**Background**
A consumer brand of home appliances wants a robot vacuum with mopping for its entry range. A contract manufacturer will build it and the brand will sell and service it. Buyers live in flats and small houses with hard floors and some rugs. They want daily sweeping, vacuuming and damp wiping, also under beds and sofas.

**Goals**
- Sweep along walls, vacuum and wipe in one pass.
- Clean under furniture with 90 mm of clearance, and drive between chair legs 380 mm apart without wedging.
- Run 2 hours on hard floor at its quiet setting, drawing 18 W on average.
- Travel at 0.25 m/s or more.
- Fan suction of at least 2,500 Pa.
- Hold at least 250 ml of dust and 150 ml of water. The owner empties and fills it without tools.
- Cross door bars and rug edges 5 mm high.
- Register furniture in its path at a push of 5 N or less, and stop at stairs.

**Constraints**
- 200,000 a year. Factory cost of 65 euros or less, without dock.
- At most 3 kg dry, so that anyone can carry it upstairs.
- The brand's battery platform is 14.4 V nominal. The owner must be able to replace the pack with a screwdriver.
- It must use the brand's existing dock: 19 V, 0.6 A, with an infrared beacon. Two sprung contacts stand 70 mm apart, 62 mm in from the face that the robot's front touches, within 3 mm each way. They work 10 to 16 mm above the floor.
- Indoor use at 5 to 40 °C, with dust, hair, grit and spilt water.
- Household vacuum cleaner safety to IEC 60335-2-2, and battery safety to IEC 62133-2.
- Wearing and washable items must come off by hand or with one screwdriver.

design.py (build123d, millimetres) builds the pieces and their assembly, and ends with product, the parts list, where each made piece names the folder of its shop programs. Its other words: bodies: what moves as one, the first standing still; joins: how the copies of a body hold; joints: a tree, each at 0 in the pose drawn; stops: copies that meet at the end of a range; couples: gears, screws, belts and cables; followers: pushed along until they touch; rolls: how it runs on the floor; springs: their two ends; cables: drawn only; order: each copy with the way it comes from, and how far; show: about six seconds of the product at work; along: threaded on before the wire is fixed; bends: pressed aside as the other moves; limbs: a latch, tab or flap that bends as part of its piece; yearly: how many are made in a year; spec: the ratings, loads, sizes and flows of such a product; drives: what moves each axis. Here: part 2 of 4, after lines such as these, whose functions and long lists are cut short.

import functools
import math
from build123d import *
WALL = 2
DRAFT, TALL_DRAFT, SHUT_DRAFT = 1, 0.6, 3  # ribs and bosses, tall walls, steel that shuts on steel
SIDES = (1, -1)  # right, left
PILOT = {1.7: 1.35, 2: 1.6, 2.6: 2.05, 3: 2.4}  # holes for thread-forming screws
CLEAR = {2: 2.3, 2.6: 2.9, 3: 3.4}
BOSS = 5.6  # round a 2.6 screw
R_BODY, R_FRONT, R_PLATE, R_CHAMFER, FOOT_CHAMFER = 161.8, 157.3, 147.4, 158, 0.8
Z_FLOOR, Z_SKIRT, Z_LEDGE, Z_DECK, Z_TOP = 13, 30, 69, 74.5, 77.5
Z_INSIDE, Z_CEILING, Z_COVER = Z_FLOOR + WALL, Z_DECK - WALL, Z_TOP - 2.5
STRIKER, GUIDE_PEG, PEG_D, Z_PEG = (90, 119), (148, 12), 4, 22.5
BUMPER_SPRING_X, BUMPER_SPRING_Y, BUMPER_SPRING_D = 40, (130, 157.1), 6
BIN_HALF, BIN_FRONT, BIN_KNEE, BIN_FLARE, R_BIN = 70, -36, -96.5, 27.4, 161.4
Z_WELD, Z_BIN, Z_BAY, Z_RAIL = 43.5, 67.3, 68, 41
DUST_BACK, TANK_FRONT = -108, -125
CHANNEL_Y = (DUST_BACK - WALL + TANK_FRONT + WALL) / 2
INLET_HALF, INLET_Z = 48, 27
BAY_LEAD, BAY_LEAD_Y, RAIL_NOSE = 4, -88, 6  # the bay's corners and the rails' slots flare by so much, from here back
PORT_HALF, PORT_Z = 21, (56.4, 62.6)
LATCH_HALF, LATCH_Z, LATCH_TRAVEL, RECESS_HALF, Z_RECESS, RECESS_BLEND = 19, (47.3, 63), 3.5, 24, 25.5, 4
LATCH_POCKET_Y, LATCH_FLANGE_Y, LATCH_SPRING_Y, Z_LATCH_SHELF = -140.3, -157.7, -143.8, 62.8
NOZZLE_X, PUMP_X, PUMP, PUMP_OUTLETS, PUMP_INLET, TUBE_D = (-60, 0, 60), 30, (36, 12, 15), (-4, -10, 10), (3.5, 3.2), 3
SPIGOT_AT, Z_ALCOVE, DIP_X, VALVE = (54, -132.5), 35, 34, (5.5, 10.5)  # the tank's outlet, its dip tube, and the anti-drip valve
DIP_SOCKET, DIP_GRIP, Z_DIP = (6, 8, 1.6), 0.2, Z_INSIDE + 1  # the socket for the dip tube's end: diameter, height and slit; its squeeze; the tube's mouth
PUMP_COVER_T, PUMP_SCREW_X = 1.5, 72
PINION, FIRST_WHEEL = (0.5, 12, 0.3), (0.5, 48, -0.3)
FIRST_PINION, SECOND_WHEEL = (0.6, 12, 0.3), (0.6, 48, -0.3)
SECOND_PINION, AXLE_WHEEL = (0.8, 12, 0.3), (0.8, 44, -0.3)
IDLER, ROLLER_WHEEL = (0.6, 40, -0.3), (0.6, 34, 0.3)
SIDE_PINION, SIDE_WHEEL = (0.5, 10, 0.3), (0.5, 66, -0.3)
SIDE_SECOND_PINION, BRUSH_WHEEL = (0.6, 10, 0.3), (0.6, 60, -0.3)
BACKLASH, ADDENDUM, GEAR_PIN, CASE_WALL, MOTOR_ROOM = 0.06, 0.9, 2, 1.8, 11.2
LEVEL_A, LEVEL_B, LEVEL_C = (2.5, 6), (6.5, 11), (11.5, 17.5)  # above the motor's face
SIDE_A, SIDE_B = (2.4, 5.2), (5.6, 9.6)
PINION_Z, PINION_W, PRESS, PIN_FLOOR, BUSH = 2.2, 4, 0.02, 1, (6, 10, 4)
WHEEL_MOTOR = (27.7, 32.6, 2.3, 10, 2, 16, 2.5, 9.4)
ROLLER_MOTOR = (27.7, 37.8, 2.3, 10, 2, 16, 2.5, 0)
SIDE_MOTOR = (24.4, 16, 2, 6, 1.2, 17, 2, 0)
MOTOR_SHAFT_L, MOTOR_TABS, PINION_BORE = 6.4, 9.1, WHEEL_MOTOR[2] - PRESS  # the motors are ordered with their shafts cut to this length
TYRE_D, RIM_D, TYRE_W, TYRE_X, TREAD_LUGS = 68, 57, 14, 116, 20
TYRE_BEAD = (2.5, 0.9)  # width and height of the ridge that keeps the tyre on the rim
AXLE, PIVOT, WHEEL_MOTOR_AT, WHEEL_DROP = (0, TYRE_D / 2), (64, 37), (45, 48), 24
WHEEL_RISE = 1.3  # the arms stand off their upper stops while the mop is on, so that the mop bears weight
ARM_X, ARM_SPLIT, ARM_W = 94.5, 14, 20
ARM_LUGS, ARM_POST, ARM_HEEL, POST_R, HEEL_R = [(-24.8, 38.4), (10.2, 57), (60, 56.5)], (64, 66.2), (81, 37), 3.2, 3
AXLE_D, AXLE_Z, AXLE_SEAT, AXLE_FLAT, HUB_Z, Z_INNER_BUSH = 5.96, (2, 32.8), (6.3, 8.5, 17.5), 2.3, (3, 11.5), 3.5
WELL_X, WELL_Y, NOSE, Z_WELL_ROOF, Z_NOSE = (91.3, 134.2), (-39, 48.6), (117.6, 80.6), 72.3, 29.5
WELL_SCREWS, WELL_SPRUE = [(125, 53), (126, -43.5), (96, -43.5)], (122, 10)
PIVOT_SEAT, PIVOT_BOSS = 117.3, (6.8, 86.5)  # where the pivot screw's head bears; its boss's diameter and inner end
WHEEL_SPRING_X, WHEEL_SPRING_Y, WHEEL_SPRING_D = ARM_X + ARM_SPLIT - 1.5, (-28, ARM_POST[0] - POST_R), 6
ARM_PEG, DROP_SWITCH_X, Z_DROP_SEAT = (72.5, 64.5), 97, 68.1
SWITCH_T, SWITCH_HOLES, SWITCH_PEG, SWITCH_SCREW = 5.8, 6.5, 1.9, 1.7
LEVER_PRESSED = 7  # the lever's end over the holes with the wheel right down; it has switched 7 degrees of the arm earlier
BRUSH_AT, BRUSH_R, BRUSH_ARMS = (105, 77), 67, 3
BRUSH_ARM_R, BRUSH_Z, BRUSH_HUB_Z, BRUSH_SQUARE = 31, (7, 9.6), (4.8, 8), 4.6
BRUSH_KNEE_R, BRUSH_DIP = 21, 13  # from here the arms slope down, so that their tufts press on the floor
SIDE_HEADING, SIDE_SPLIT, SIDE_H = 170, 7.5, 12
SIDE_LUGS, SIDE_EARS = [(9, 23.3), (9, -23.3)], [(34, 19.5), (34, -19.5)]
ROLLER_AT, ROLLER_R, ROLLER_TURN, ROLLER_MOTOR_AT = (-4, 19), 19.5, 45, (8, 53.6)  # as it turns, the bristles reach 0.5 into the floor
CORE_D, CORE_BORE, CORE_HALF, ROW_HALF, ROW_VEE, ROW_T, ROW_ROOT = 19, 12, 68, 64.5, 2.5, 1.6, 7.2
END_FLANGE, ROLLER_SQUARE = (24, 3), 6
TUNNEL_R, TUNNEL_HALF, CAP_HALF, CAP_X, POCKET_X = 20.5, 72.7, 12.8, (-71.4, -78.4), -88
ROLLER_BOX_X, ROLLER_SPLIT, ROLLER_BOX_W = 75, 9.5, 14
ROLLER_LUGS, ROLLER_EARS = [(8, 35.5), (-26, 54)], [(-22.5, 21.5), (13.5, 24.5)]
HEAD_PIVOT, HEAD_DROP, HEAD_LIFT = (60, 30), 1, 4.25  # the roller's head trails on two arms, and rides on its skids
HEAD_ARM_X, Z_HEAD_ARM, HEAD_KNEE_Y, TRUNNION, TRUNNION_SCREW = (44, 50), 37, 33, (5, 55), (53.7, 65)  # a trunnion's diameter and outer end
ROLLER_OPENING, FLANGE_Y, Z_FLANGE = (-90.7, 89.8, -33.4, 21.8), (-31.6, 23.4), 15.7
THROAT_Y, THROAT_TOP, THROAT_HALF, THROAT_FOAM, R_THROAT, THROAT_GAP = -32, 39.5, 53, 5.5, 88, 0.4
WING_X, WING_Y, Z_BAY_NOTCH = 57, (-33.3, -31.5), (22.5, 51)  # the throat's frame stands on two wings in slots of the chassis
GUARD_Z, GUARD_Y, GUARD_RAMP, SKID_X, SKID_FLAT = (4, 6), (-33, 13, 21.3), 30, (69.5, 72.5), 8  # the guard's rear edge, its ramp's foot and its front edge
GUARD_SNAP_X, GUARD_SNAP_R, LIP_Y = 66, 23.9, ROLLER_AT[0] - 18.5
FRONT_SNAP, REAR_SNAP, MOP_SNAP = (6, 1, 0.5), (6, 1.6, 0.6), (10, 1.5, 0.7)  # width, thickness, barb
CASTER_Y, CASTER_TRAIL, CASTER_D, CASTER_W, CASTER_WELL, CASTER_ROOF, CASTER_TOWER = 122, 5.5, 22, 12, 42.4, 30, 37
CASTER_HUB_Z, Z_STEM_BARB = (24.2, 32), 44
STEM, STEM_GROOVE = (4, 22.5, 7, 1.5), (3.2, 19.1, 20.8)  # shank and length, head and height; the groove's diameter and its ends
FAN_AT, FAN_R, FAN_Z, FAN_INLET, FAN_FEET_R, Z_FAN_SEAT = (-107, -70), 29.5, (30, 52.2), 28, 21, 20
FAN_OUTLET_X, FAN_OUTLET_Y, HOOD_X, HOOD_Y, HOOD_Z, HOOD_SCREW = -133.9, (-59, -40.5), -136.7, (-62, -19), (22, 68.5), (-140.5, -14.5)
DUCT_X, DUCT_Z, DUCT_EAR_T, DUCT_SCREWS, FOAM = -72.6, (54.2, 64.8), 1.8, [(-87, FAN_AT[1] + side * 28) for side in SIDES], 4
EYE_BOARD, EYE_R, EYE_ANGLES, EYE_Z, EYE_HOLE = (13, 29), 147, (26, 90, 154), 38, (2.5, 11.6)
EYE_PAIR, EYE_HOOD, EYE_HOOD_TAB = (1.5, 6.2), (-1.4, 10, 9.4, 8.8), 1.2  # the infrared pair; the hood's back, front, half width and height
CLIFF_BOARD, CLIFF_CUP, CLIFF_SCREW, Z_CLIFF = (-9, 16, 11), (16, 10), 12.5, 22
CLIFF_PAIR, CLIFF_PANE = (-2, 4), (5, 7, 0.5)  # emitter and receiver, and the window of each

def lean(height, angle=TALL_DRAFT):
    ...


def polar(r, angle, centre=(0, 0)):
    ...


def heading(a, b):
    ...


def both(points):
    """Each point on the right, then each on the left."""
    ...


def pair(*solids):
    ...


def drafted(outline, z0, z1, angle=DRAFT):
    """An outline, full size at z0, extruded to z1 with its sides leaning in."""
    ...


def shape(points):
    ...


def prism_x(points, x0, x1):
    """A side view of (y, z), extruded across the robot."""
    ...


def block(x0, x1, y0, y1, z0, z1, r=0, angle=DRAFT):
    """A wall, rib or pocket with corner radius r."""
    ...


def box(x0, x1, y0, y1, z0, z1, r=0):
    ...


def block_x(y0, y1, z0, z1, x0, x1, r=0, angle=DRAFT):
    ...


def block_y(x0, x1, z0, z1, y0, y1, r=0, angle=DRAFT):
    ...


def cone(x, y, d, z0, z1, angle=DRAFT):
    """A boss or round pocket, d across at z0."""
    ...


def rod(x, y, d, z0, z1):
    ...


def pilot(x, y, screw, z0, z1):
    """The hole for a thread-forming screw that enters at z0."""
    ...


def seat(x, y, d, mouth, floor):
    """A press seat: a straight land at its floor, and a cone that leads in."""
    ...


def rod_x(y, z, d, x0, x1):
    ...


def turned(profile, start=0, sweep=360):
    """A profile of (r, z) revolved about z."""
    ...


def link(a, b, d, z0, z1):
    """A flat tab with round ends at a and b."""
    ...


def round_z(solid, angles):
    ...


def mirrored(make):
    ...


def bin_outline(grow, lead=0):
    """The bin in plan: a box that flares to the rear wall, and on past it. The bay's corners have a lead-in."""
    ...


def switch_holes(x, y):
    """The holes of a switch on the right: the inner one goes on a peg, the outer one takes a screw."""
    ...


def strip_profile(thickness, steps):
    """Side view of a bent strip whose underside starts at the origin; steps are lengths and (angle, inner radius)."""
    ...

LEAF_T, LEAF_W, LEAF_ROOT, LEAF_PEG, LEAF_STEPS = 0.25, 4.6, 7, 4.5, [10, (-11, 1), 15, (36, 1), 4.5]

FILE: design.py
def make_leaf_contact():
    with BuildPart() as leaf:
        extrude(Plane.XZ * strip_profile(LEAF_T, LEAF_STEPS), LEAF_W / 2, both=True)
        add([rod(LEAF_ROOT, 0, CLEAR[2], -1, 1), rod(LEAF_ROOT - LEAF_PEG, 0, 1.8, -1, 1)], mode=Mode.SUBTRACT)
    return leaf.part


def make_cliff_housing():
    """Emitter and receiver each have a black cell and a window of their own."""
    half_x, half_y, wall, (length, width, thick) = CLIFF_CUP[0] / 2, CLIFF_CUP[1] / 2, sum(CLIFF_PAIR) / 2, CLIFF_PANE
    with BuildPart() as cup:
        add(block(-half_x, half_x, -half_y, half_y, Z_CLIFF, Z_FLOOR, 2))
        add(link((0, 0), (CLIFF_SCREW, 0), 7, Z_CLIFF - 1.4, Z_CLIFF))
        add([block(wall + side * 0.6, side * (half_x - 1.3), 1.3 - half_y, half_y - 1.3, Z_CLIFF, Z_FLOOR + 1.7, 0.8) for side in SIDES], mode=Mode.SUBTRACT)
        add([*(box(x - length / 2 - 0.05, x + length / 2 + 0.05, -width / 2 - 0.05, width / 2 + 0.05, Z_FLOOR, Z_FLOOR + thick) for x in CLIFF_PAIR),
             *(box(x - 1.7, x + 1.7, -2.2, 2.2, Z_FLOOR, Z_FLOOR + 1.7, 0.8) for x in CLIFF_PAIR), rod(CLIFF_SCREW, 0, CLEAR[2.6], Z_FLOOR, Z_CLIFF)], mode=Mode.SUBTRACT)
    return cup.part


def make_cliff_window():
    with BuildPart() as pane:
        with BuildSketch():
            RectangleRounded(*CLIFF_PANE[:2], 0.5)
        extrude(amount=CLIFF_PANE[2])
    return pane.part


def hood_channels():
    """One each for emitter and receiver, and one for the dock's receiver, which looks through a slit."""
    back, front, _, high = EYE_HOOD
    rooms = [(EYE_PAIR[1] - 2.1, EYE_PAIR[1] + 2.1, front + 3), (-EYE_PAIR[1] - 2.1, -EYE_PAIR[1] + 2.1, front + 3), (-3.1, 3.1, front - 1.1), (-0.8, 0.8, front + 3)]
    return [block(back + 1, x, y0, y1, 0, high - 1, angle=TALL_DRAFT) for y0, y1, x in rooms]


def make_obstacle_hood():
    back, front, half, high = EYE_HOOD
    holes = [(EYE_HOLE[0], side * EYE_HOLE[1]) for side in SIDES]
    with BuildPart() as hood:
        add([block(back, front, -half, half, 0, high, angle=TALL_DRAFT), link(*holes, 5, 0, EYE_HOOD_TAB)])
        add([*hood_channels(), *(rod(x, y, CLEAR[2], 0, EYE_HOOD_TAB) for x, y in holes)], mode=Mode.SUBTRACT)
    return hood.part


def make_caster_fork():
    top, cheek = CASTER_ROOF - 0.8, CASTER_W / 2 + 0.6
    with BuildPart() as fork:
        add(cone(0, 0, CASTER_WELL - 2, Z_FLOOR, top, 4))
        fillet(fork.edges().group_by(Axis.Z)[-1], 3)
        add(cone(0, 0, CASTER_WELL - 5.6, Z_FLOOR, top - WALL, 4), mode=Mode.SUBTRACT)
        add(pair(block(cheek - 0.25, cheek + 2.4, -CASTER_TRAIL - 5, -CASTER_TRAIL + 9, top - 1, CASTER_D / 2 - 4, angle=TALL_DRAFT)))
        add([cone(0, 0, 8, top - 1, z) for z in CASTER_HUB_Z])
        add([rod(0, 0, STEM[0] + 0.2, 0, CASTER_HUB_Z[1]), rod_x(-CASTER_TRAIL, CASTER_D / 2, 2.94, -10, 10)], mode=Mode.SUBTRACT)
    return fork.part


def make_caster_wheel():
    r, half = CASTER_D / 2, CASTER_W / 2
    with BuildPart() as wheel:
        with BuildSketch(Plane.XZ):
            with BuildLine():
                Polyline((r - 1, half), (r - 2.8, half), (r - 3, 1), (3.6, 1), (3.4, half + 0.2), (1.6, half + 0.2), (1.6, 0))
                mirror(about=Plane.XZ)
                ThreePointArc((r - 1, half), (r, 0), (r - 1, -half))
            make_face()
        revolve(axis=Axis.Z)
    return wheel.part


def make_caster_stem():
    (d, length, head, high), (neck, start, end) = STEM, STEM_GROOVE
    with BuildPart() as stem:
        add(turned([(0, -length), (d / 2 - 0.5, -length), (d / 2, 0.8 - length), (d / 2, 0), (head / 2, 0), (head / 2, high - 0.4), (head / 2 - 0.4, high), (0, high)]))
        add(rod(0, 0, head, -start, -end) - rod(0, 0, neck, -start, -end), mode=Mode.SUBTRACT)
    return stem.part


# ---------------------------------------------------------------- gears and gear cases
def tip_r(gear):
    m, z, shift = gear
    return m * (z / 2 + ADDENDUM + shift)


def root_r(gear):
    m, z, shift = gear
    return m * (z / 2 - 1.25 + shift)


def centres(a, b):
    return a[0] * (a[1] + b[1]) / 2


def teeth(gear, z0, z1):
    """An involute spur gear of 20 degrees with a tooth on +x."""
    m, z, shift = gear
    pressure = math.radians(20)
    base, tip, root = m * z / 2 * math.cos(pressure), tip_r(gear), root_r(gear)
    involute = lambda a: math.tan(a) - a
    half = lambda r: math.degrees((math.pi / 2 + 2 * shift * math.tan(pressure) - BACKLASH / m) / z + involute(pressure) - involute(math.acos(base / max(r, base))))
    foot = max(base, root)
    flank, edges = (foot, (foot + tip) / 2, tip), []
    for a in (360 * k / z for k in range(z)):
        for way in SIDES:
            edges.append(Edge.make_three_point_arc(*(polar(r, a + way * half(r)) for r in flank)))
            if root < foot:
                edges.append(Edge.make_line(polar(root, a + way * half(foot)), polar(foot, a + way * half(foot))))
        edges.append(Edge.make_line(polar(tip, a - half(tip)), polar(tip, a + half(tip))))
        edges.append(Edge.make_line(polar(root, a + half(foot)), polar(root, a + 360 / z - half(foot))))
    return drafted(Face(Wire.combine(edges)[0]), z0, z1, 0)


def wheel_blank(gear, level, hub):
    """A moulded wheel, cored to a 2 mm web between hub and rim."""
    with BuildPart() as wheel:
        add(teeth(gear, *level))
        add(cone(0, 0, 2 * root_r(gear) - 3.4, level[0], level[1] - WALL) - cone(0, 0, hub, *level[::-1]), mode=Mode.SUBTRACT)
    return wheel.part


def compound_gear(wheel, pinion, level, top):
    with BuildPart() as gear:
        add([wheel_blank(wheel, level, 5.4), teeth(pinion, level[1], top)])
        add(rod(0, 0, GEAR_PIN + 0.12, 0, top), mode=Mode.SUBTRACT)
    return gear.part


def make_first_gear():
    return compound_gear(FIRST_WHEEL, FIRST_PINION, LEVEL_A, LEVEL_B[1] + 0.2)


def make_second_gear():
    return compound_gear(SECOND_WHEEL, SECOND_PINION, LEVEL_B, LEVEL_C[1] + 0.2)


def make_side_gear():
    return compound_gear(SIDE_WHEEL, SIDE_SECOND_PINION, SIDE_A, SIDE_B[1] + 0.2)


def make_axle_gear():
    with BuildPart() as gear:
        add([teeth(AXLE_WHEEL, *LEVEL_C)])
        add([cone(0, 0, 2 * root_r(AXLE_WHEEL) - 4, z, z + way * WALL, 0) for z, way in zip(LEVEL_C, SIDES)], mode=Mode.SUBTRACT)
        add([cone(0, 0, 10.4, LEVEL_C[0] + WALL, 7.7), cone(0, 0, 10.4, LEVEL_C[0] + WALL, LEVEL_C[1] + 0.3)])
        add(rod(0, 0, AXLE_SEAT[0] - 0.09, 0, ARM_W), mode=Mode.SUBTRACT)
    return gear.part


def make_idler_gear():
    with BuildPart() as gear:
        add([wheel_blank(IDLER, LEVEL_B, 5.4), rod(0, 0, 5.4, LEVEL_B[1], LEVEL_B[1] + 0.2)])
        add(rod(0, 0, GEAR_PIN + 0.12, 0, ROLLER_BOX_W), mode=Mode.SUBTRACT)
    return gear.part


def square(across, z0, z1, angle=TALL_DRAFT):
    return block(-across / 2, across / 2, -across / 2, across / 2, z0, z1, 0.5, angle)


def make_roller_gear():
    with BuildPart() as gear:
        add(wheel_blank(ROLLER_WHEEL, LEVEL_B, 13.2))
        add([cone(0, 0, 12, LEVEL_B[0], -2.5, TALL_DRAFT), rod(0, 0, 7, LEVEL_B[1], LEVEL_B[1] + 0.2), cone(0, 0, 3.8, LEVEL_B[1], ROLLER_BOX_W)])
        add(square(ROLLER_SQUARE + 0.2, -2.5, LEVEL_B[1] - WALL), mode=Mode.SUBTRACT)
    return gear.part


Z_BRUSH_SEAT = Z_INSIDE + SIDE_H - BRUSH_HUB_Z[1]


def make_brush_gear():
    with BuildPart() as gear:
        add(wheel_blank(BRUSH_WHEEL, SIDE_B, 7))
        add([cone(0, 0, 4.5, SIDE_B[0], 0.3, TALL_DRAFT), rod(0, 0, 9, SIDE_B[1], SIDE_B[1] + 0.2), cone(0, 0, 7, SIDE_B[1], 14.9, TALL_DRAFT), square(BRUSH_SQUARE, 14.9, Z_BRUSH_SEAT)])
        add([cone(0, 0, 2.4, 0.3, 12, TALL_DRAFT), rod(0, 0, PILOT[2], 13.6, Z_BRUSH_SEAT)], mode=Mode.SUBTRACT)
    return gear.part


def pinion(gear, bore):
    with BuildPart() as part:
        add(teeth(gear, 0, PINION_W))
        add(rod(0, 0, bore, 0, PINION_W), mode=Mode.SUBTRACT)
    return part.part


def make_motor_pinion():
    return pinion(PINION, PINION_BORE)


def make_side_pinion():
    return pinion(SIDE_PINION, SIDE_MOTOR[2] - 2 * PRESS)


def elbow(a, ra, b, rb):
    """The point that lies ra from a and rb from b, left of the line from a to b."""
    d = math.dist(a, b)
    return polar(ra, heading(a, b) + math.degrees(math.acos((ra * ra + d * d - rb * rb) / (2 * ra * d))), a)


# Each train from the output back to the motor: shaft centres, and the two gears of each mesh.
WHEEL_MESHES = [(AXLE_WHEEL, SECOND_PINION), (SECOND_WHEEL, FIRST_PINION), (FIRST_WHEEL, PINION)]
SECOND_AT = polar(centres(*WHEEL_MESHES[0]), -8, AXLE)
WHEEL_SHAFTS = [AXLE, SECOND_AT, elbow(SECOND_AT, centres(*WHEEL_MESHES[1]), WHEEL_MOTOR_AT, centres(*WHEEL_MESHES[2])), WHEEL_MOTOR_AT]
ROLLER_MESHES = [(ROLLER_WHEEL, IDLER), (IDLER, FIRST_PINION), (FIRST_WHEEL, PINION)]
ROLLER_FIRST_AT = polar(centres(*ROLLER_MESHES[2]), 185.5, ROLLER_MOTOR_AT)
ROLLER_SHAFTS = [ROLLER_AT, elbow(ROLLER_AT, centres(*ROLLER_MESHES[0]), ROLLER_FIRST_AT, centres(*ROLLER_MESHES[1])), ROLLER_FIRST_AT, ROLLER_MOTOR_AT]
SIDE_MESHES = [(BRUSH_WHEEL, SIDE_SECOND_PINION), (SIDE_WHEEL, SIDE_PINION)]
SIDE_SHAFTS = [(0, 0), (centres(*SIDE_MESHES[0]), 0), (centres(*SIDE_MESHES[0]) + centres(*SIDE_MESHES[1]), 0)]
WHEEL_TRAIN, ROLLER_TRAIN, SIDE_TRAIN = (WHEEL_SHAFTS, WHEEL_MESHES), (ROLLER_SHAFTS, ROLLER_MESHES), (SIDE_SHAFTS, SIDE_MESHES)


def phases(train, first=0):
    """How far each shaft is turned so that teeth stand in gaps."""
    shafts, meshes = train
    angles = [first]
    for a, b, (wheel, mate) in zip(shafts, shafts[1:], meshes):
        angles.append(heading(b, a) - (180 - (heading(a, b) - angles[-1]) * wheel[1]) / mate[1])
    return angles


def motor_heading(train):
    return heading(train[0][-1], train[0][-2])


def motor_screws(train, motor):
    return [polar(motor[5] / 2, motor_heading(train) + way * 90, train[0][-1]) for way in SIDES]


def gear_rooms(train, z0, z1, grow=0):
    shafts, meshes = train
    return [cone(*at, 2 * (r + grow), z0, z1) for at, r in zip(shafts, [*(tip_r(wheel) + 0.9 for wheel, _ in meshes), MOTOR_ROOM])]


def case_half(train, split, outside, ears, bosses=(), extra=()):
    """Half a gear case, open at split, with ears there and screw bosses standing on some of them."""
    way = math.copysign(1, outside - split)
    nearest = lambda p: min(train[0], key=lambda at: math.dist(at, p))
    with BuildPart() as half:
        add(gear_rooms(train, split, outside, CASE_WALL))
        add([*(link(p, nearest(p), 6.6, split, split + way * WALL) for p in [*ears, *bosses]), *extra])
        if bosses:
            add([cone(*p, BOSS, split, max(split - 10, 0)) for p in bosses])
        add(gear_rooms(train, split, outside - way * WALL), mode=Mode.SUBTRACT)
        add([*(rod(*p, CLEAR[2.6], split, split + way * WALL) for p in ears), *(pilot(*p, 2.6, split, max(split - 10, 0)) for p in bosses)], mode=Mode.SUBTRACT)
    return half.part


def motor_holes(train, motor):
    return [rod(*train[0][-1], motor[3] + 0.1, 0, WALL), *(rod(*p, motor[6] + 0.3, 0, WALL) for p in motor_screws(train, motor))]


# ---------------------------------------------------------------- wheel module
def swung(point, angle=WHEEL_DROP):
    """Where a point of the arm lies when the wheel has dropped."""
    return polar(math.dist(PIVOT, point), heading(PIVOT, point) + angle, PIVOT)


DROP_SWITCH_AT = (DROP_SWITCH_X, swung(ARM_PEG)[0] - PEG_D / 2 - LEVER_PRESSED)


@functools.cache
def make_right_arm_case():
    """A web carries the spring's post, the peg that works the drop switch, and the heel that ends the swing."""
    (py, pz), (sy, sz), (ky, kz), (hy, hz), web = PIVOT, ARM_POST, ARM_PEG, ARM_HEEL, (ARM_SPLIT, ARM_SPLIT - 3)
    outline = [WHEEL_MOTOR_AT, (sy - 7, sz - 9), (sy - POST_R + 0.3, sz - 3.4), (sy - POST_R + 0.3, sz - 0.5), (sy, sz + 2), (ky, kz + 1.5), (ky + 1.7, kz), (py + 10, pz + 5),
               (hy, hz + HEEL_R - 0.2), (hy, hz - HEEL_R + 0.2), (py, pz - 4.5)]
    levers = [drafted(shape(outline), *web, 0), rod(*ARM_POST, 2 * POST_R, *web), cone(*ARM_PEG, PEG_D + 0.2, ARM_SPLIT, 3.5), rod(*ARM_HEEL, 2 * HEEL_R, *web), cone(*PIVOT, 7.6, ARM_SPLIT, -0.7)]
    with BuildPart() as case:
        add(case_half(WHEEL_TRAIN, ARM_SPLIT, 0, [], ARM_LUGS, levers))
        add([cone(*AXLE, 13.6, WALL, Z_INNER_BUSH + BUSH[2]), cone(*WHEEL_SHAFTS[1], 5.4, WALL, LEVEL_B[0] - 0.2), rod(*WHEEL_SHAFTS[2], 5.4, WALL, LEVEL_A[0] - 0.2)])
        add([*seat(*AXLE, BUSH[1] - 0.06, Z_INNER_BUSH + BUSH[2], Z_INNER_BUSH), rod(*AXLE, 6.6, 1.5, Z_INNER_BUSH), *(rod(*p, GEAR_PIN - PRESS, PIN_FLOOR, ARM_SPLIT) for p in WHEEL_SHAFTS[1:3]), *motor_holes(WHEEL_TRAIN, WHEEL_MOTOR),
             cone(*PIVOT, 3.14, -0.7, ARM_SPLIT, -TALL_DRAFT), rod(*ARM_POST, 2.4, *web)], mode=Mode.SUBTRACT)
    return case.part


@functools.cache
def make_right_arm_cover():
    inside = ARM_W - WALL
    with BuildPart() as cover:
        add(case_half(WHEEL_TRAIN, ARM_SPLIT, ARM_W, ARM_LUGS, extra=[link(PIVOT, WHEEL_MOTOR_AT, 12, ARM_SPLIT, ARM_SPLIT + WALL), cone(*PIVOT, 7.6, ARM_SPLIT, ARM_W + 0.6)]))
        add([cone(*AXLE, 13.6, ARM_W, inside + BUSH[2] + WALL), rod(*WHEEL_SHAFTS[1], 5.4, inside, LEVEL_C[1] + 0.4), cone(*WHEEL_SHAFTS[2], 5.4, inside, LEVEL_B[1] + 0.4)])
        add([*seat(*AXLE, BUSH[1] - 0.06, inside, inside + BUSH[2]), cone(*AXLE, 6.6, inside + BUSH[2], 30, -SHUT_DRAFT),
             *(cone(*p, GEAR_PIN + 0.06, ARM_W - PIN_FLOOR + 0.2, 10, -TALL_DRAFT) for p in WHEEL_SHAFTS[1:3]), cone(*PIVOT, 3.14, ARM_W + 0.6, ARM_SPLIT, -TALL_DRAFT)], mode=Mode.SUBTRACT)
    return cover.part


def make_left_arm_case():
    return mirrored(make_right_arm_case)


def make_left_arm_cover():
    return mirrored(make_right_arm_cover)


def well_body(inset):
    with BuildPart() as body:
        add([block(WELL_X[0] + inset, x - inset, y0, y1 - inset, Z_INSIDE, Z_WELL_ROOF - inset, 3.5 - inset, TALL_DRAFT)
             for x, y0, y1 in ((WELL_X[1], WELL_Y[0] + inset, WELL_Y[1]), (NOSE[0], 30, NOSE[1]))])
    return body.part


def well_notches():
    """Open from below: under the nose, round the motor, round the switch, and over the arm's heel, which stops there."""
    return [block(70, NOSE[0] + 1, WELL_Y[1] + 0.6, 110, Z_INSIDE - 1, Z_NOSE), block(70, 97, 26.6, 60.2, Z_INSIDE - 1, 63), block(70, 97, 37, DROP_SWITCH_AT[1] + 8, 62, Z_DROP_SEAT),
            block(WHEEL_SPRING_X - 2.8, WHEEL_SPRING_X + 2.8, 74, 110, Z_INSIDE - 1, swung(ARM_HEEL)[1] + HEEL_R)]


def well_slot():
    """Open from above, over the spring."""
    return block(WHEEL_SPRING_X - 4, WHEEL_SPRING_X + 4, WHEEL_SPRING_Y[0] - 7, 40, Z_WELL_ROOF + 1, ARM_POST[1] + 1.5)


@functools.cache
def make_right_wheel_housing():
    roof, (y0, z), (peg, screw) = Z_WELL_ROOF - WALL, (WHEEL_SPRING_Y[0], ARM_POST[1]), switch_holes(*DROP_SWITCH_AT)
    stop = swung(AXLE, -WHEEL_RISE)[1] + tip_r(AXLE_WHEEL) + 0.9 + CASE_WALL - lean(ARM_SPLIT - 6, DRAFT)
    with BuildPart() as housing:
        add(well_body(0))
        add([link(p, (p[0], WELL_Y[p[1] > 0] - math.copysign(1, p[1])), 6.6, Z_INSIDE, Z_INSIDE + WALL) for p in WELL_SCREWS])
        add([cone(*p, BOSS, Z_INSIDE, 22) for p in WELL_SCREWS])
        add([well_body(WALL), *well_notches(), *(rod(*p, PILOT[2.6], Z_INSIDE, 22) for p in WELL_SCREWS)], mode=Mode.SUBTRACT)
        add(block(WHEEL_SPRING_X - 8, WHEEL_SPRING_X + 8, y0 - 3, y0 + 0.06, roof, z - 1.5))  # the spring hooks round this bar
        add([block(WELL_X[0] + 1.2, ARM_X + 6, -1.1, 1.1, roof, stop), block(ARM_X + 4, ARM_X + 6, -5, 5, roof, stop)])  # the gear case bears on these ribs, over the axle
        add([block(peg[0] - 1.2, screw[0] + 2.2, peg[1] - 2.2, peg[1] + 2.2, roof, Z_DROP_SEAT), rod(*peg, SWITCH_PEG, Z_DROP_SEAT, Z_DROP_SEAT - 3)])
        add(Plane.YZ * cone(*PIVOT, PIVOT_BOSS[0], WELL_X[0] + 1, PIVOT_BOSS[1]))  # the pivot screw's thread holds here
        add([well_slot(), rod_x(*PIVOT, 3.14, ARM_X, 125), rod_x(*PIVOT, PILOT[3], 80, ARM_X), rod_x(*PIVOT, 6.4, PIVOT_SEAT, 125),
             rod(*screw, PILOT[SWITCH_SCREW], Z_DROP_SEAT, Z_DECK)], mode=Mode.SUBTRACT)
    return housing.part


def make_left_wheel_housing():
    return mirrored(make_right_wheel_housing)


Z_AXLE_FLAT, AXLE_THREAD, AXLE_DRILLED = TYRE_X - ARM_X + HUB_Z[0], 7, 8.5

def make_axle():
    (z0, z1), (seat, s0, s1), r = AXLE_Z, AXLE_SEAT, AXLE_D / 2
    with BuildPart() as axle:
        add(turned([(0, z0), (r - 0.3, z0), (r, z0 + 0.3), (r, s0), (seat / 2, s0 + 0.5), (seat / 2, s1 - 0.5), (r, s1), (r, z1 - 0.3), (r - 0.3, z1), (0, z1)]))
        add([*pair(box(AXLE_FLAT, 5, -5, 5, Z_AXLE_FLAT, z1)), rod(0, 0, 3, z1, z1 - AXLE_THREAD), rod(0, 0, 2.5, z1, z1 - AXLE_DRILLED)], mode=Mode.SUBTRACT)
    return axle.part


def rim_splines():
    return [spline for end in (0, TYRE_W) for spline in round_z(block(RIM_D / 2 - 1, RIM_D / 2 + 1, -2, 2, TYRE_W / 2, end, angle=TALL_DRAFT), range(0, 360, 60))]


def rim_bead():
    return cone(0, 0, RIM_D + 2 * TYRE_BEAD[1], TYRE_W / 2, TYRE_W / 2 + TYRE_BEAD[0])


def make_wheel_hub():
    web, waist, flat = HUB_Z[1] - WALL, sum(HUB_Z) / 2, AXLE_FLAT + 0.04
    with BuildPart() as hub:
        add([*(cone(0, 0, RIM_D + 0.3, TYRE_W / 2, end, TALL_DRAFT) for end in (0, TYRE_W)), *rim_splines(), rim_bead()])
        add([cone(0, 0, RIM_D - 3.8, 0, web), cone(0, 0, RIM_D - 4, TYRE_W, HUB_Z[1], 20)], mode=Mode.SUBTRACT)
        add([cone(0, 0, 10.4, web, HUB_Z[0]), *round_z(block(4, RIM_D / 2 - 1, -0.7, 0.7, web, HUB_Z[0] + 1), range(0, 360, 60))])
        add([cone(0, 0, AXLE_D + 0.08, waist, end, -TALL_DRAFT) & block(-flat, flat, -5, 5, waist, end, angle=-TALL_DRAFT) for end in (0, TYRE_W)], mode=Mode.SUBTRACT)
        with Locations((0, 0, HUB_Z[1])):
            with PolarLocations(17, 6, 30):
                Cylinder(4, 1.4, mode=Mode.SUBTRACT)
    return hub.part


def make_tyre():
    r, pitch, half = TYRE_D / 2, 360 / TREAD_LUGS, TYRE_W / 2
    lug = lambda z0, z1: turned([(r - 3, z0), (r, z0), (r, z1), (r - 3, z1)], -pitch / 3, 2 * pitch / 3)
    with BuildPart() as tyre:
        add(rod(0, 0, TYRE_D - 4, 0, TYRE_W))
        add([*round_z(lug(0, half), [k * pitch for k in range(TREAD_LUGS)]), *round_z(lug(half, TYRE_W), [(k + 0.5) * pitch for k in range(TREAD_LUGS)])])
        add([rod(0, 0, RIM_D - 0.6, 0, TYRE_W), rim_bead(), *round_z(box(RIM_D / 2 - 1, RIM_D / 2 + 1, -2, 2, 0, TYRE_W), range(0, 360, 60))], mode=Mode.SUBTRACT)
    return tyre.part


def coil(d, wire, length):
    with BuildPart() as spring:
        with BuildSketch():
            Circle(d / 2)
            Circle(d / 2 - wire, mode=Mode.SUBTRACT)
        extrude(amount=length)
    return spring.part


# Springs: outside, wire, fitted length
WHEEL_SPRING = (WHEEL_SPRING_D, 0.7, WHEEL_SPRING_Y[1] - WHEEL_SPRING_Y[0])
BUMPER_SPRING = (BUMPER_SPRING_D, 0.4, BUMPER_SPRING_Y[1] - BUMPER_SPRING_Y[0])
LATCH_SPRING = (5.5, 0.45, Z_LATCH_SHELF - Z_WELD)


def make_wheel_spring():
    return coil(*WHEEL_SPRING)


def make_bumper_spring():
    return coil(*BUMPER_SPRING)


def make_latch_spring():
    return coil(*LATCH_SPRING)


# ---------------------------------------------------------------- side brushes
def make_side_case():
    with BuildPart() as case:
        add(case_half(SIDE_TRAIN, SIDE_SPLIT, 0, SIDE_EARS, SIDE_LUGS))
        add([cone(0, 0, 7.6, WALL, SIDE_B[0] - 0.2), rod(*SIDE_SHAFTS[1], 5.4, WALL, SIDE_A[0] - 0.2)])
        add([cone(0, 0, 4.7, SIDE_B[0], 0, TALL_DRAFT), rod(*SIDE_SHAFTS[1], GEAR_PIN - PRESS, PIN_FLOOR, SIDE_SPLIT), *motor_holes(SIDE_TRAIN, SIDE_MOTOR)], mode=Mode.SUBTRACT)
    return case.part


def make_side_cover():
    with BuildPart() as cover:
        add([case_half(SIDE_TRAIN, SIDE_SPLIT, SIDE_H, SIDE_LUGS), cone(0, 0, 10.7, SIDE_H, SIDE_H + 2.5)])
        add([cone(0, 0, 7.2, SIDE_B[1], 20, TALL_DRAFT), rod(*SIDE_SHAFTS[1], GEAR_PIN + 0.1, SIDE_SPLIT, SIDE_H - PIN_FLOOR + 0.2)], mode=Mode.SUBTRACT)
    return cover.part


Z_TUFT, TUFT_T, TUFT_ROOT, Z_BRUSH_SCREW = sum(BRUSH_Z) / 2, 0.9, BRUSH_ARM_R - 8, BRUSH_HUB_Z[0] + 1.7
ARM_ANGLES = range(0, 360, 360 // BRUSH_ARMS)


def on_slope(r, up=0):
    """A point of (r, z) over the middle line of an arm's sloping end."""
    return r, Z_TUFT + up - lean(r - BRUSH_KNEE_R, BRUSH_DIP)


def arm_layer(thick):
    """A layer along an arm's middle: level as far as the knee, then down the slope."""
    low, high = ([(0, Z_TUFT + up), on_slope(BRUSH_KNEE_R, up), on_slope(BRUSH_R, up)] for up in (-thick / 2, thick / 2))
    return Plane.XZ * drafted(shape([*low, *high[::-1]]), -8, 8, 0)


def tuft_fan():
    """A tuft in plan: it fans out past the arm's end."""
    neck = BRUSH_ARM_R + 2
    with BuildPart() as fan:
        add(drafted(shape([(TUFT_ROOT, -1.5), (neck, -1.5), (BRUSH_R, -5.2), (BRUSH_R, 5.2), (neck, 1.5), (TUFT_ROOT, 1.5)]), -10, 10, 0))
        add([drafted(shape([(neck + 12, 0.5 * k), (BRUSH_R + 1, 1.16 * k - 0.2), (BRUSH_R + 1, 1.16 * k + 0.2)]), -10, 10, 0) for k in (-3.5, -2.5, -1.5, -0.5, 0.5, 1.5, 2.5, 3.5)], mode=Mode.SUBTRACT)
    return fan.part


def make_tuft():
    """A bundle of straight nylon bristles, as the floor bends it."""
    ups = (-TUFT_T / 2, TUFT_T / 2)
    with BuildSketch() as side:
        with BuildLine():
            for up in ups:
                held = Line(on_slope(TUFT_ROOT, up), on_slope(BRUSH_ARM_R, up))
                TangentArc(held @ 1, (BRUSH_R, TUFT_T / 2 + up), tangent=held % 1)
            Line(*(on_slope(TUFT_ROOT, up) for up in ups))
            Line((BRUSH_R, 0), (BRUSH_R, TUFT_T))
        make_face()
    with BuildPart() as tuft:
        add(tuft_fan())
        add(Plane.XZ * drafted(side.sketch, -8, 8, 0), mode=Mode.INTERSECT)
    return tuft.part


def make_side_brush():  # the hub, whose underside is a ramp for sills
    (low, high), (foot, seat) = BRUSH_Z, BRUSH_HUB_Z
    arm = drafted(shape([(8, -4), (BRUSH_ARM_R, -2.6), (BRUSH_ARM_R, 2.6), (8, 4)]), 0, Z_FLOOR, 0) & arm_layer(high - low)
    with BuildPart() as brush:
        add([turned([(0, foot), (4, foot), (12, low), (12, high), (0, high)]), *round_z(arm, ARM_ANGLES)])
        add(cone(0, 0, 24, high, Z_FLOOR - 1.2, 12))
        add(cone(0, 0, 19, Z_FLOOR - 1.2, seat + 0.6) - cone(0, 0, 9.4, seat, Z_FLOOR - 1.2), mode=Mode.SUBTRACT)
        add([square(BRUSH_SQUARE + 0.15, Z_FLOOR - 1.2, seat), rod(0, 0, CLEAR[2], foot, seat), rod(0, 0, 4.6, foot, Z_BRUSH_SCREW)], mode=Mode.SUBTRACT)
        add(round_z(box(TUFT_ROOT, BRUSH_ARM_R + 1, -1.5, 1.5, 0, Z_FLOOR) & arm_layer(TUFT_T), ARM_ANGLES), mode=Mode.SUBTRACT)
    return brush.part


# ---------------------------------------------------------------- roller module
def make_roller_case():
    with BuildPart() as case:
        add([case_half(ROLLER_TRAIN, ROLLER_SPLIT, 0, ROLLER_EARS, ROLLER_LUGS), rod(*ROLLER_AT, 15.6, 0, -WALL)])
        add([cone(*ROLLER_AT, 15.6, WALL, LEVEL_B[0] - 0.2), cone(*ROLLER_SHAFTS[1], 5.2, WALL, LEVEL_B[0] - 0.2), rod(*ROLLER_SHAFTS[2], 5.4, WALL, LEVEL_A[0] - 0.2)])
        add([cone(*ROLLER_AT, 12.25, LEVEL_B[0], -WALL, TALL_DRAFT), *(rod(*p, GEAR_PIN - PRESS, PIN_FLOOR, ROLLER_SPLIT) for p in ROLLER_SHAFTS[1:3]), *motor_holes(ROLLER_TRAIN, ROLLER_MOTOR)], mode=Mode.SUBTRACT)
    return case.part


def make_roller_cover():
    with BuildPart() as cover:
        add([case_half(ROLLER_TRAIN, ROLLER_SPLIT, ROLLER_BOX_W, ROLLER_LUGS), *(rod(*p, 7, ROLLER_BOX_W - WALL, LEVEL_B[1] + 0.4) for p in ROLLER_SHAFTS[:3])])
        add([rod(*ROLLER_AT, 4, ROLLER_SPLIT, ROLLER_BOX_W), *(rod(*p, GEAR_PIN + 0.1, ROLLER_SPLIT, ROLLER_BOX_W - PIN_FLOOR + 0.2) for p in ROLLER_SHAFTS[1:3])], mode=Mode.SUBTRACT)
    return cover.part


Z_FLANGE_TOP = Z_FLANGE + WALL


def tunnel(grow, z0):
    """The arch over the roller, and the pocket for its end cap."""
    (y, z), r = ROLLER_AT, TUNNEL_R + grow
    spring, foot = polar(r, 1), r + lean(z - z0, DRAFT)
    with BuildPart() as body:
        with BuildSketch(Plane.YZ):
            with BuildLine():
                Polyline((y + spring[0], z + spring[1]), (y + foot, z0), (y - foot, z0), (y - spring[0], z + spring[1]))
                ThreePointArc((y + spring[0], z + spring[1]), (y, z + r), (y - spring[0], z + spring[1]))
            make_face()
        extrude(amount=100, both=True)
        add(block(-TUNNEL_HALF - grow - 0.1, TUNNEL_HALF + grow + 0.1, -50, 50, z0, 60, angle=TALL_DRAFT), mode=Mode.INTERSECT)
        add(block(POCKET_X - grow, -60, y - CAP_HALF - 0.4 - grow, y + CAP_HALF + 0.4 + grow, z0, z + CAP_HALF + 0.1 + grow, angle=TALL_DRAFT))
    return body.part


def throat():
    """The way from the roller to the bin."""
    return block_y(-INLET_HALF, INLET_HALF, INLET_Z, THROAT_TOP, HEAD_PIVOT[0] - R_THROAT - 1, ROLLER_AT[0] - 2, 2)


def throat_arc(gap):
    """The head and the throat's frame face each other on an arc about the head's pivot."""
    return rod_x(*HEAD_PIVOT, 2 * (R_THROAT + gap), -70, 70)


def under_ramp(z):
    """All that lies below the guard's face at z, where it rises to the front."""
    foot = GUARD_Y[1] - lean(z - GUARD_Z[0], GUARD_RAMP / 2)
    return prism_x([(foot, 0), (foot, z), (FLANGE_Y[1], z + lean(FLANGE_Y[1] - foot, GUARD_RAMP)), (FLANGE_Y[1] + 2, 0)], -100, 100)


def head_arm():
    """A channel from the tunnel to the pivot, with the trunnion at its end."""
    (x0, x1), (y, z), (d, end) = HEAD_ARM_X, HEAD_PIVOT, TRUNNION
    side = [(6, Z_FLANGE), (FLANGE_Y[1], Z_FLANGE), (HEAD_KNEE_Y, z), (y + d / 2 + 0.5, z), (y + d / 2, Z_HEAD_ARM), (6, Z_HEAD_ARM)]
    with BuildPart() as arm:
        add(prism_x(side, x0, x1) & block(x0, x1, 0, y + d, Z_FLANGE, Z_HEAD_ARM, angle=TALL_DRAFT))
        add(rod_x(y, z, d, x0 + 0.5, end))
    return arm.part


def gear_ribs_holes():
    return [rod_x(*p, PILOT[2.6], ROLLER_BOX_X + 0.5, 100) for p in ROLLER_EARS]


def make_roller_housing():
    y, (x0, x1, _, _), (y0, y1) = ROLLER_AT[0], ROLLER_OPENING, FLANGE_Y
    back, ear_x = y - TUNNEL_R - WALL, ROLLER_BOX_X + ROLLER_SPLIT - WALL
    with BuildPart() as housing:
        add(box(x0 + 0.4, x1 - 0.5, y0, y1, Z_FLANGE, Z_FLANGE_TOP, 2))  # its front edge lands on the floor when the robot is lifted
        add([box(ROLLER_BOX_X - 0.2, 100, y - 13.9, y + 13.9, Z_FLANGE, Z_FLANGE_TOP), box(-WING_X - 2.6, WING_X + 2.6, y0, back - 0.3, Z_FLANGE, Z_FLANGE_TOP)], mode=Mode.SUBTRACT)
        add([tunnel(WALL, Z_FLANGE_TOP), block(-ROLLER_BOX_X + 0.15, ROLLER_BOX_X - 0.15, back - 0.3, 2 * y - back + 0.3, Z_FLANGE, GUARD_Z[1]),
             block(POCKET_X - WALL, -60, y - CAP_HALF - 2.4, y + CAP_HALF + 2.4, Z_FLANGE, GUARD_Z[1])])
        add([block(-INLET_HALF - WALL, INLET_HALF + WALL, back + 0.5, y, Z_FLANGE_TOP, THROAT_TOP + WALL - 0.2), *pair(head_arm()),
             block(-THROAT_HALF, THROAT_HALF, y0, back + 2.6, Z_FLANGE, Z_WELD + FOAM, angle=TALL_DRAFT) & throat_arc(0)])
        add([block(TUNNEL_HALF, ear_x + lean(ez - Z_FLANGE_TOP), ey - BOSS / 2, ey + BOSS / 2, Z_FLANGE_TOP, ez + BOSS / 2, angle=TALL_DRAFT) for ey, ez in ROLLER_EARS])
        add([tunnel(0, GUARD_Z[1]), throat(), under_ramp(GUARD_Z[1]), rod_x(*ROLLER_AT, 15.8, TUNNEL_HALF - 1, 100), *gear_ribs_holes(),
             *pair(block(HEAD_ARM_X[0] + 1.9, HEAD_ARM_X[1] - 1.9, 2 * y - back + 0.3, HEAD_PIVOT[0] - TRUNNION[0], Z_FLANGE, Z_HEAD_ARM - WALL, angle=TALL_DRAFT)),
             *(place * snap_slot(snap, Z_FLANGE, Z_FLANGE_TOP) for place, snap, _ in guard_snaps())], mode=Mode.SUBTRACT)
    return housing.part


def make_throat_frame():
    """It stands in the bay's front wall, and the shell comes down on its two lugs."""
    (low, high), (y0, y1), half = Z_BAY_NOTCH, WING_Y, THROAT_HALF
    wing = prism_x([(y0, Z_INSIDE), (y1, Z_INSIDE), (y1 + lean(Z_RAIL - Z_INSIDE), Z_RAIL), (y0, Z_RAIL)], half - 0.6, WING_X)
    with BuildPart() as frame:
        add(block_y(-half, half, low + 0.2, Z_WELD + 4.6, THROAT_Y, THROAT_Y + 8, 2) - throat_arc(THROAT_GAP))
        add(pair(wing, box(28, 36, THROAT_Y, THROAT_Y + WALL, Z_WELD + FOAM, high - 0.1), box(28, 36, THROAT_Y - 3, THROAT_Y, high - 2.1, high - 0.1)))
        add(block_y(-INLET_HALF, INLET_HALF, INLET_Z, Z_WELD, THROAT_Y, THROAT_Y + 8, 1, -DRAFT), mode=Mode.SUBTRACT)
    return frame.part


def snap_arm(snap, z0, z1):
    """An arm from x = 0 to its thickness, standing on z0, whose barb at +x catches on z1."""
    width, thick, barb = snap
    side = [(-0.25, z0), (thick + barb, z0), (thick + barb, z1 + barb + 0.3), (thick - 0.1, z1 + 2.4), (0.05, z1 + 2.4)]
    with BuildPart() as arm:
        add(Plane.XZ * drafted(shape(side), -width, width, 0))
        add(block(-5, 5, -width / 2, width / 2, z0, z1 + 3), mode=Mode.INTERSECT)
    return arm.part


def snap_window(snap, z0, z1):
    """The opening under a barb at z1, through which the mould forms its ramp of 45 degrees; a pull lets go."""
    (width, thick, _), top = snap, z1 + 1.1
    side = [(thick - lean(z1 - z0), z0), (thick, z1 - 0.1), (thick + 1.2, top), (thick + 1.2 + lean(top - z0, SHUT_DRAFT), z0)]
    return (Plane.XZ * drafted(shape(side), -width, width, 0)) & block(-5, 9, -width / 2 - 0.3, width / 2 + 0.3, top + 1, z0, angle=-SHUT_DRAFT)


def snap_slot(snap, z0, z1):
    """The slot in a wall that an arm passes."""
    width, thick, _ = snap
    return box(-0.8, thick + 0.1, -width / 2 - 0.25, width / 2 + 0.25, z0, z1)


def guard_snaps():
    """Place, size and foot of each snap; those in front stand on the ramp."""
    return [(Location((x, ROLLER_AT[0] + way * GUARD_SNAP_R, 0), (0, 0, way * 90)), snap, GUARD_Z[1] + rise)
            for x in (-GUARD_SNAP_X, GUARD_SNAP_X) for way, snap, rise in ((1, FRONT_SNAP, 3.5), (-1, REAR_SNAP, 0))]


def guard_windows():
    return [place * snap_window(snap, GUARD_Z[0], Z_FLANGE_TOP + 0.05) for place, snap, _ in guard_snaps()]


def make_roller_guard():
    """Its ramp lies inside the tyres' circle, so the wheels meet a sill first; its rear edge ends the head's lift."""
    y, (low, high), (rear, foot, front) = ROLLER_AT[0], GUARD_Z, GUARD_Y
    rise, run = lean(front - foot, GUARD_RAMP), lean(low + 1, 90 - GUARD_RAMP)
    side = [(rear, high), (rear, low + 1), (rear + 3, low), (foot, low), (front, low + rise), (front, low + rise + WALL / math.cos(math.radians(GUARD_RAMP))), (foot - lean(WALL, GUARD_RAMP / 2), high)]
    skid = [(y + way * (SKID_FLAT / 2 + out), z) for way, out, z in ((-1, run, low + 1), (-1, 0, 0), (1, 0, 0), (1, run, low + 1))]
    with BuildPart() as guard:
        add(prism_x(side, -100, 100) & box(POCKET_X - WALL, ROLLER_BOX_X - 0.3, rear, front, 0, Z_FLOOR, 3))
        add(pair(prism_x(skid, *SKID_X) & block(*SKID_X, rear, front, low + 1, -1)))
        add([box(-CORE_HALF, CORE_HALF, y - 15, y + 15, low, high, 2), box(-CORE_HALF, CORE_HALF, LIP_Y - 0.65, LIP_Y + 0.65, low, high),
             box(-CORE_HALF, CORE_HALF, LIP_Y - 1.65, LIP_Y + 1.65, high - 1, high)], mode=Mode.SUBTRACT)
        add([place * snap_arm(snap, z, Z_FLANGE_TOP + 0.05) for place, snap, z in guard_snaps()])
        add(guard_windows(), mode=Mode.SUBTRACT)
        add(block(CAP_X[1] - 2.3, CAP_X[1] - 0.3, y - 9, y + 9, high, Z_FLOOR + 1))  # keeps the roller in its drive
    return guard.part


LIP_SECTION = [(-1.6, GUARD_Z[1]), (-1.6, GUARD_Z[1] - 1), (-0.6, GUARD_Z[1] - 1), (-0.6, 0.4), (0.6, 0.4), (0.6, GUARD_Z[1] - 1), (1.6, GUARD_Z[1] - 1), (1.6, GUARD_Z[1])]
LIP_HALF = CORE_HALF - 0.3


def make_floor_lip():
    with BuildPart() as lip:
        extrude(Plane.YZ * shape(LIP_SECTION), LIP_HALF, both=True)
    return lip.part


def vee(thick, z0, z1, half=ROW_HALF):
    """One row of the roller, a shallow V in plan; the roller's axis is x."""
    line = [(-half, -ROW_VEE), (0, ROW_VEE), (half, -ROW_VEE)]
    return drafted(shape([*((x, y - thick / 2) for x, y in line), *((x, y + thick / 2) for x, y in line[::-1])]), z0, z1, 0)


def core_bore():
    """The right half of the core's bore; its mouth has a flat for the end piece."""
    with BuildPart() as bore:
        add([Plane.YZ * cone(0, 0, CORE_BORE - 2, CORE_HALF - 8, 0, TALL_DRAFT), Plane.YZ * keyed(CORE_BORE, CORE_HALF, CORE_HALF - 8)])
    return bore.part


def keyed(d, z0, z1):
    return cone(0, 0, d, z0, z1, TALL_DRAFT) & block(-d, d / 2 - 0.8, -d, d, z0, z1, angle=TALL_DRAFT).rotate(Axis.Z, 45)


def make_roller_core():
    with BuildPart() as core:
        add(rod_x(0, 0, CORE_D - 1, -CORE_HALF, CORE_HALF))
        add([*pair(core_bore()), *(vee(ROW_T, ROW_ROOT, ROLLER_R).rotate(Axis.X, a) for a in range(0, 360, 90))], mode=Mode.SUBTRACT)
    return core.part


def make_bristle_row():
    with BuildPart() as row:
        add(vee(ROW_T - 0.06, ROW_ROOT, ROLLER_R, ROW_HALF - 0.2))
        add([box(x - 0.5, x + 0.5, -6, 6, CORE_D / 2 + 0.5, ROLLER_R) for x in range(-62, 63, 4)], mode=Mode.SUBTRACT)
    return row.part


def make_rubber_blade():
    with BuildPart() as blade:
        add(vee(ROW_T - 0.06, ROW_ROOT, ROLLER_R - 0.6, ROW_HALF - 0.2))
    return blade.part


def roller_end():
    """Keyed spigot and hair flange; z = 0 is the core's end."""
    d, high = END_FLANGE
    with BuildPart() as end:
        add([rod(0, 0, d, 0, high), keyed(CORE_BORE + 0.08, 0, -7.5)])
        add(rod(0, 0, d - 3, high - 1.2, high) - rod(0, 0, 9, 0, high), mode=Mode.SUBTRACT)
    return end.part


def make_roller_drive_end():
    with BuildPart() as end:
        add([roller_end(), square(ROLLER_SQUARE, END_FLANGE[1], 10.5)])
        add([cone(0, 0, 7, -7.5, 0), cone(0, 0, 2.6, -1, 8.5)], mode=Mode.SUBTRACT)
    return end.part


def make_roller_idle_end():
    with BuildPart() as end:
        add(roller_end())
        add([cone(0, 0, 8.4, -7.5, 0) - cone(0, 0, 5.8, 0, -4), rod(0, 0, 2.94, -5, 5)], mode=Mode.SUBTRACT)
    return end.part


def make_roller_cap():
    """Holds the roller's bush; z runs outward along the roller."""
    deep = CAP_X[0] - CAP_X[1]
    with BuildPart() as cap:
        add(block(-CAP_HALF, CAP_HALF, -CAP_HALF - 0.1, CAP_HALF, deep, 0, 2))
        add(block(1.6 - CAP_HALF, CAP_HALF - 1.6, 1.5 - CAP_HALF, CAP_HALF - 1.6, deep, WALL, 1), mode=Mode.SUBTRACT)
        add(cone(0, 0, 9.6, WALL, 6))
        add([rod(0, 0, 5.94, 0, 4), rod(0, 0, 3.6, 0, deep)], mode=Mode.SUBTRACT)
    return cap.part


def foam_frame(width, height, thick=FOAM):
    with BuildPart() as gasket:
        with BuildSketch():
            RectangleRounded(width + 2 * FOAM + 0.2, height + 2 * FOAM + 0.2, 3)
            RectangleRounded(width, height, 1, mode=Mode.SUBTRACT)
        extrude(amount=thick)
    return gasket.part


def make_throat_gasket():
    return foam_frame(2 * INLET_HALF, Z_WELD - INLET_Z, THROAT_FOAM)


# ---------------------------------------------------------------- air ducts
def duct_body(inset):
    half = PORT_HALF + 3 - inset
    with BuildPart() as body:
        add(block_x(FAN_AT[1] - half, FAN_AT[1] + half, DUCT_Z[0] + inset, DUCT_Z[1] - inset, DUCT_X, -135, 2.6 - inset, TALL_DRAFT))
        add(box(FAN_AT[0], -60, -100, -40, 50, 70) + rod(FAN_AT[0] + 2, FAN_AT[1], 50 - 2 * inset, 50, 70), mode=Mode.INTERSECT)
    return body.part


def make_inlet_duct():
    """Two ears screw it to the chassis, and its flange backs the port's gasket; the fan floats round its spigot."""
    half, spigot = PORT_HALF + FOAM + 0.1, FAN_INLET - 1.5
    with BuildPart() as duct:
        add([duct_body(0), cone(*FAN_AT, spigot, DUCT_Z[0] + 1, FAN_Z[1] - 1.5), link(*DUCT_SCREWS, 6.6, DUCT_Z[0], DUCT_Z[0] + DUCT_EAR_T)])
        add(block_x(FAN_AT[1] - half, FAN_AT[1] + half, DUCT_Z[0] - 1.2, PORT_Z[1] + FOAM + 0.1, DUCT_X, DUCT_X - WALL, 1, 0))
        add([duct_body(1.8), cone(*FAN_AT, spigot - 3, FAN_Z[1] - 1.5, DUCT_Z[0] + 3), *(rod(*p, CLEAR[2.6], DUCT_Z[0], DUCT_Z[0] + DUCT_EAR_T) for p in DUCT_SCREWS)], mode=Mode.SUBTRACT)
    return duct.part


def make_port_gasket():
    return foam_frame(2 * PORT_HALF, PORT_Z[1] - PORT_Z[0])


def make_fan_gasket():
    with BuildPart() as gasket:
        with BuildSketch():
            Circle(FAN_INLET / 2 + 6)
            Circle(FAN_INLET / 2, mode=Mode.SUBTRACT)
        extrude(amount=3.2)
    return gasket.part


OUTLET = (FAN_OUTLET_Y[1] - FAN_OUTLET_Y[0] - 5, FAN_Z[1] - FAN_Z[0] - 5)
OUTLET_AT, R_HOOD = (sum(FAN_OUTLET_Y) / 2, sum(FAN_Z) / 2), R_BODY - WALL - 0.15


def make_outlet_gasket():
    return foam_frame(*OUTLET)


def hood_body(inset):
    return block_x(HOOD_Y[0] + inset, HOOD_Y[1] - inset, HOOD_Z[0] + inset, HOOD_Z[1] - inset, -162, HOOD_X - inset, 3 - inset, TALL_DRAFT)


def make_exhaust_hood():
    (x, y), (py, pz), (w, h), foot = HOOD_SCREW, OUTLET_AT, OUTLET, HOOD_Z[0] - 0.22
    with BuildPart() as hood:
        add([hood_body(0), block_x(HOOD_Y[1] - 3, y + 4, foot, foot + 2.5, -162, HOOD_X, angle=TALL_DRAFT)])
        add(cone(0, 0, 2 * R_HOOD, Z_FLOOR, Z_DECK, TALL_DRAFT), mode=Mode.INTERSECT)
        add([hood_body(1.8), block_x(py - w / 2, py + w / 2, pz - h / 2, pz + h / 2, HOOD_X, HOOD_X - 2, 1, 0), link(HOOD_SCREW, (x + 10, y), CLEAR[2.6], foot - 1, foot + 3)], mode=Mode.SUBTRACT)
    return hood.part


# ---------------------------------------------------------------- bin and tank, mop
def bin_body(inset, z):
    """The bin from its weld line up or down to z."""
    with BuildPart() as body:
        add(drafted(bin_outline(-inset), Z_WELD, z, TALL_DRAFT))
        add(cone(0, 0, 2 * (R_BIN - inset), Z_WELD, z, TALL_DRAFT), mode=Mode.INTERSECT)
    return body.part


def bin_lead_ins(z):
    """Chamfers on the front corners, which find the bay and ease past the port's gasket."""
    corner = [(BIN_HALF - 3.2, BIN_FRONT + 3), (BIN_HALF + 1.6, BIN_FRONT - 6), (BIN_HALF + 1.6, BIN_FRONT + 3)]
    return pair(drafted(shape(corner), Z_WELD, z, -TALL_DRAFT))


def dust_room(z0, z1, grow=0):
    half = BIN_HALF - WALL + grow
    return block(-half, half, DUST_BACK - grow, BIN_FRONT - WALL + grow, z0, z1, 1, TALL_DRAFT)


def wet_and_dry_rooms(z, tower):
    """Behind the dust chamber: the dry channel for the pump, and the tank round the latch's tower."""
    with BuildPart() as rooms:
        add(bin_body(WALL, z))
        add([block(-BIN_HALF, BIN_HALF, DUST_BACK - WALL, 0, Z_WELD, z, angle=-TALL_DRAFT), block(-130, 130, TANK_FRONT, TANK_FRONT + WALL - 0.2, Z_WELD, z, angle=-TALL_DRAFT),
             block(-tower, tower, -170, LATCH_POCKET_Y + WALL, Z_WELD, z, 2, -TALL_DRAFT),
             *pair(block(BIN_HALF - WALL, BIN_HALF, TANK_FRONT + 1, DUST_BACK, Z_WELD, z, angle=-TALL_DRAFT))], mode=Mode.SUBTRACT)
    return rooms.part


def alcove(grow):
    """A bay of the pump's channel in the tank's floor, open from below; the tank's outlet hangs from its roof."""
    x, y = SPIGOT_AT
    return block(x - 6 - grow, x + 6 + grow, y - 5 - grow, TANK_FRONT + 3.4 - grow, Z_FLOOR, Z_ALCOVE + grow, angle=SHUT_DRAFT)


def pump_screws():
    return both([(PUMP_SCREW_X, CHANNEL_Y)])


def finger_recess():
    """Open from below, behind a notch in the rear wall."""
    inside = block(-RECESS_HALF, RECESS_HALF, -170, LATCH_POCKET_Y, Z_FLOOR, Z_WELD - WALL, angle=TALL_DRAFT) & cone(0, 0, 2 * (R_BIN - 1.9), Z_FLOOR, Z_WELD, TALL_DRAFT)
    x, z = RECESS_HALF - 0.6 + RECESS_BLEND, Z_FLOOR + RECESS_BLEND
    blend = block(0, x, -190, LATCH_POCKET_Y - 0.2, Z_FLOOR, z) - Plane.ZX * rod(z, x, 2 * RECESS_BLEND, -200, -130)
    return [inside, block(-RECESS_HALF + 0.3, RECESS_HALF - 0.3, -190, -150, Z_FLOOR, Z_RECESS, angle=SHUT_DRAFT), *pair(blend)]


def inlet_notch():
    return block(-INLET_HALF, INLET_HALF, BIN_FRONT - 4, BIN_FRONT + 30, Z_WELD, INLET_Z, angle=SHUT_DRAFT)


def weld_outlines(grow):
    """The tank and the dust chamber at the weld line, grown into their walls."""
    with BuildSketch() as rooms:
        add(bin_outline(grow - WALL))
        Circle(R_BIN - WALL + grow, mode=Mode.INTERSECT)
        add(shape([(-140, -170), (140, -170), (140, TANK_FRONT + grow), (-140, TANK_FRONT + grow)]), mode=Mode.INTERSECT)
        with Locations((0, LATCH_POCKET_Y + WALL - 20)):
            RectangleRounded(2 * (RECESS_HALF + 0.2 - grow), 2 * (20 - grow), 2 - grow, mode=Mode.SUBTRACT)
        with Locations((0, (DUST_BACK + BIN_FRONT - WALL) / 2)):
            RectangleRounded(2 * (BIN_HALF - WALL + grow), BIN_FRONT - WALL - DUST_BACK + 2 * grow, 1 + grow)
    return rooms.sketch


def weld_band(inner, outer, z0, z1, short=0):
    """A band right round the tank, and round the dust chamber up to its front wall."""
    band = drafted(weld_outlines(outer) - weld_outlines(inner), z0, z1, 0)
    return band & box(-140, 140, -170, BIN_FRONT - 6 - short, z0, z1)


def bin_rail():
    """Its nose tapers from below and from the side."""
    nose, x0, x1 = BIN_FRONT - 4, BIN_HALF - 1, BIN_HALF + 2.2
    plan = [(x0, nose), (BIN_HALF - 0.1, nose), (x1, nose - RAIL_NOSE), (x1, BIN_KNEE - 2), (x0, BIN_KNEE - 2)]
    side = [(nose, Z_WELD), (nose, Z_WELD - 0.8), (nose - RAIL_NOSE, Z_RAIL), (DUST_BACK, Z_RAIL), (DUST_BACK, Z_WELD)]
    return drafted(shape(plan), Z_RAIL, Z_WELD, 0) & prism_x(side, x0, x1)


def dip_socket():
    """It holds the dip tube's end on the tank's floor, and the water comes in through its slit."""
    x, y, (d, high, slit) = DIP_X, SPIGOT_AT[1], DIP_SOCKET
    top = Z_INSIDE + high
    with BuildPart() as jaws:
        add(cone(x, y, d, Z_INSIDE, top))
        add([*seat(x, y, TUBE_D - DIP_GRIP, top, Z_DIP), block(x - slit / 2, x + slit / 2, y - d, y + d, Z_INSIDE, top, angle=-DRAFT)], mode=Mode.SUBTRACT)
    return jaws.part
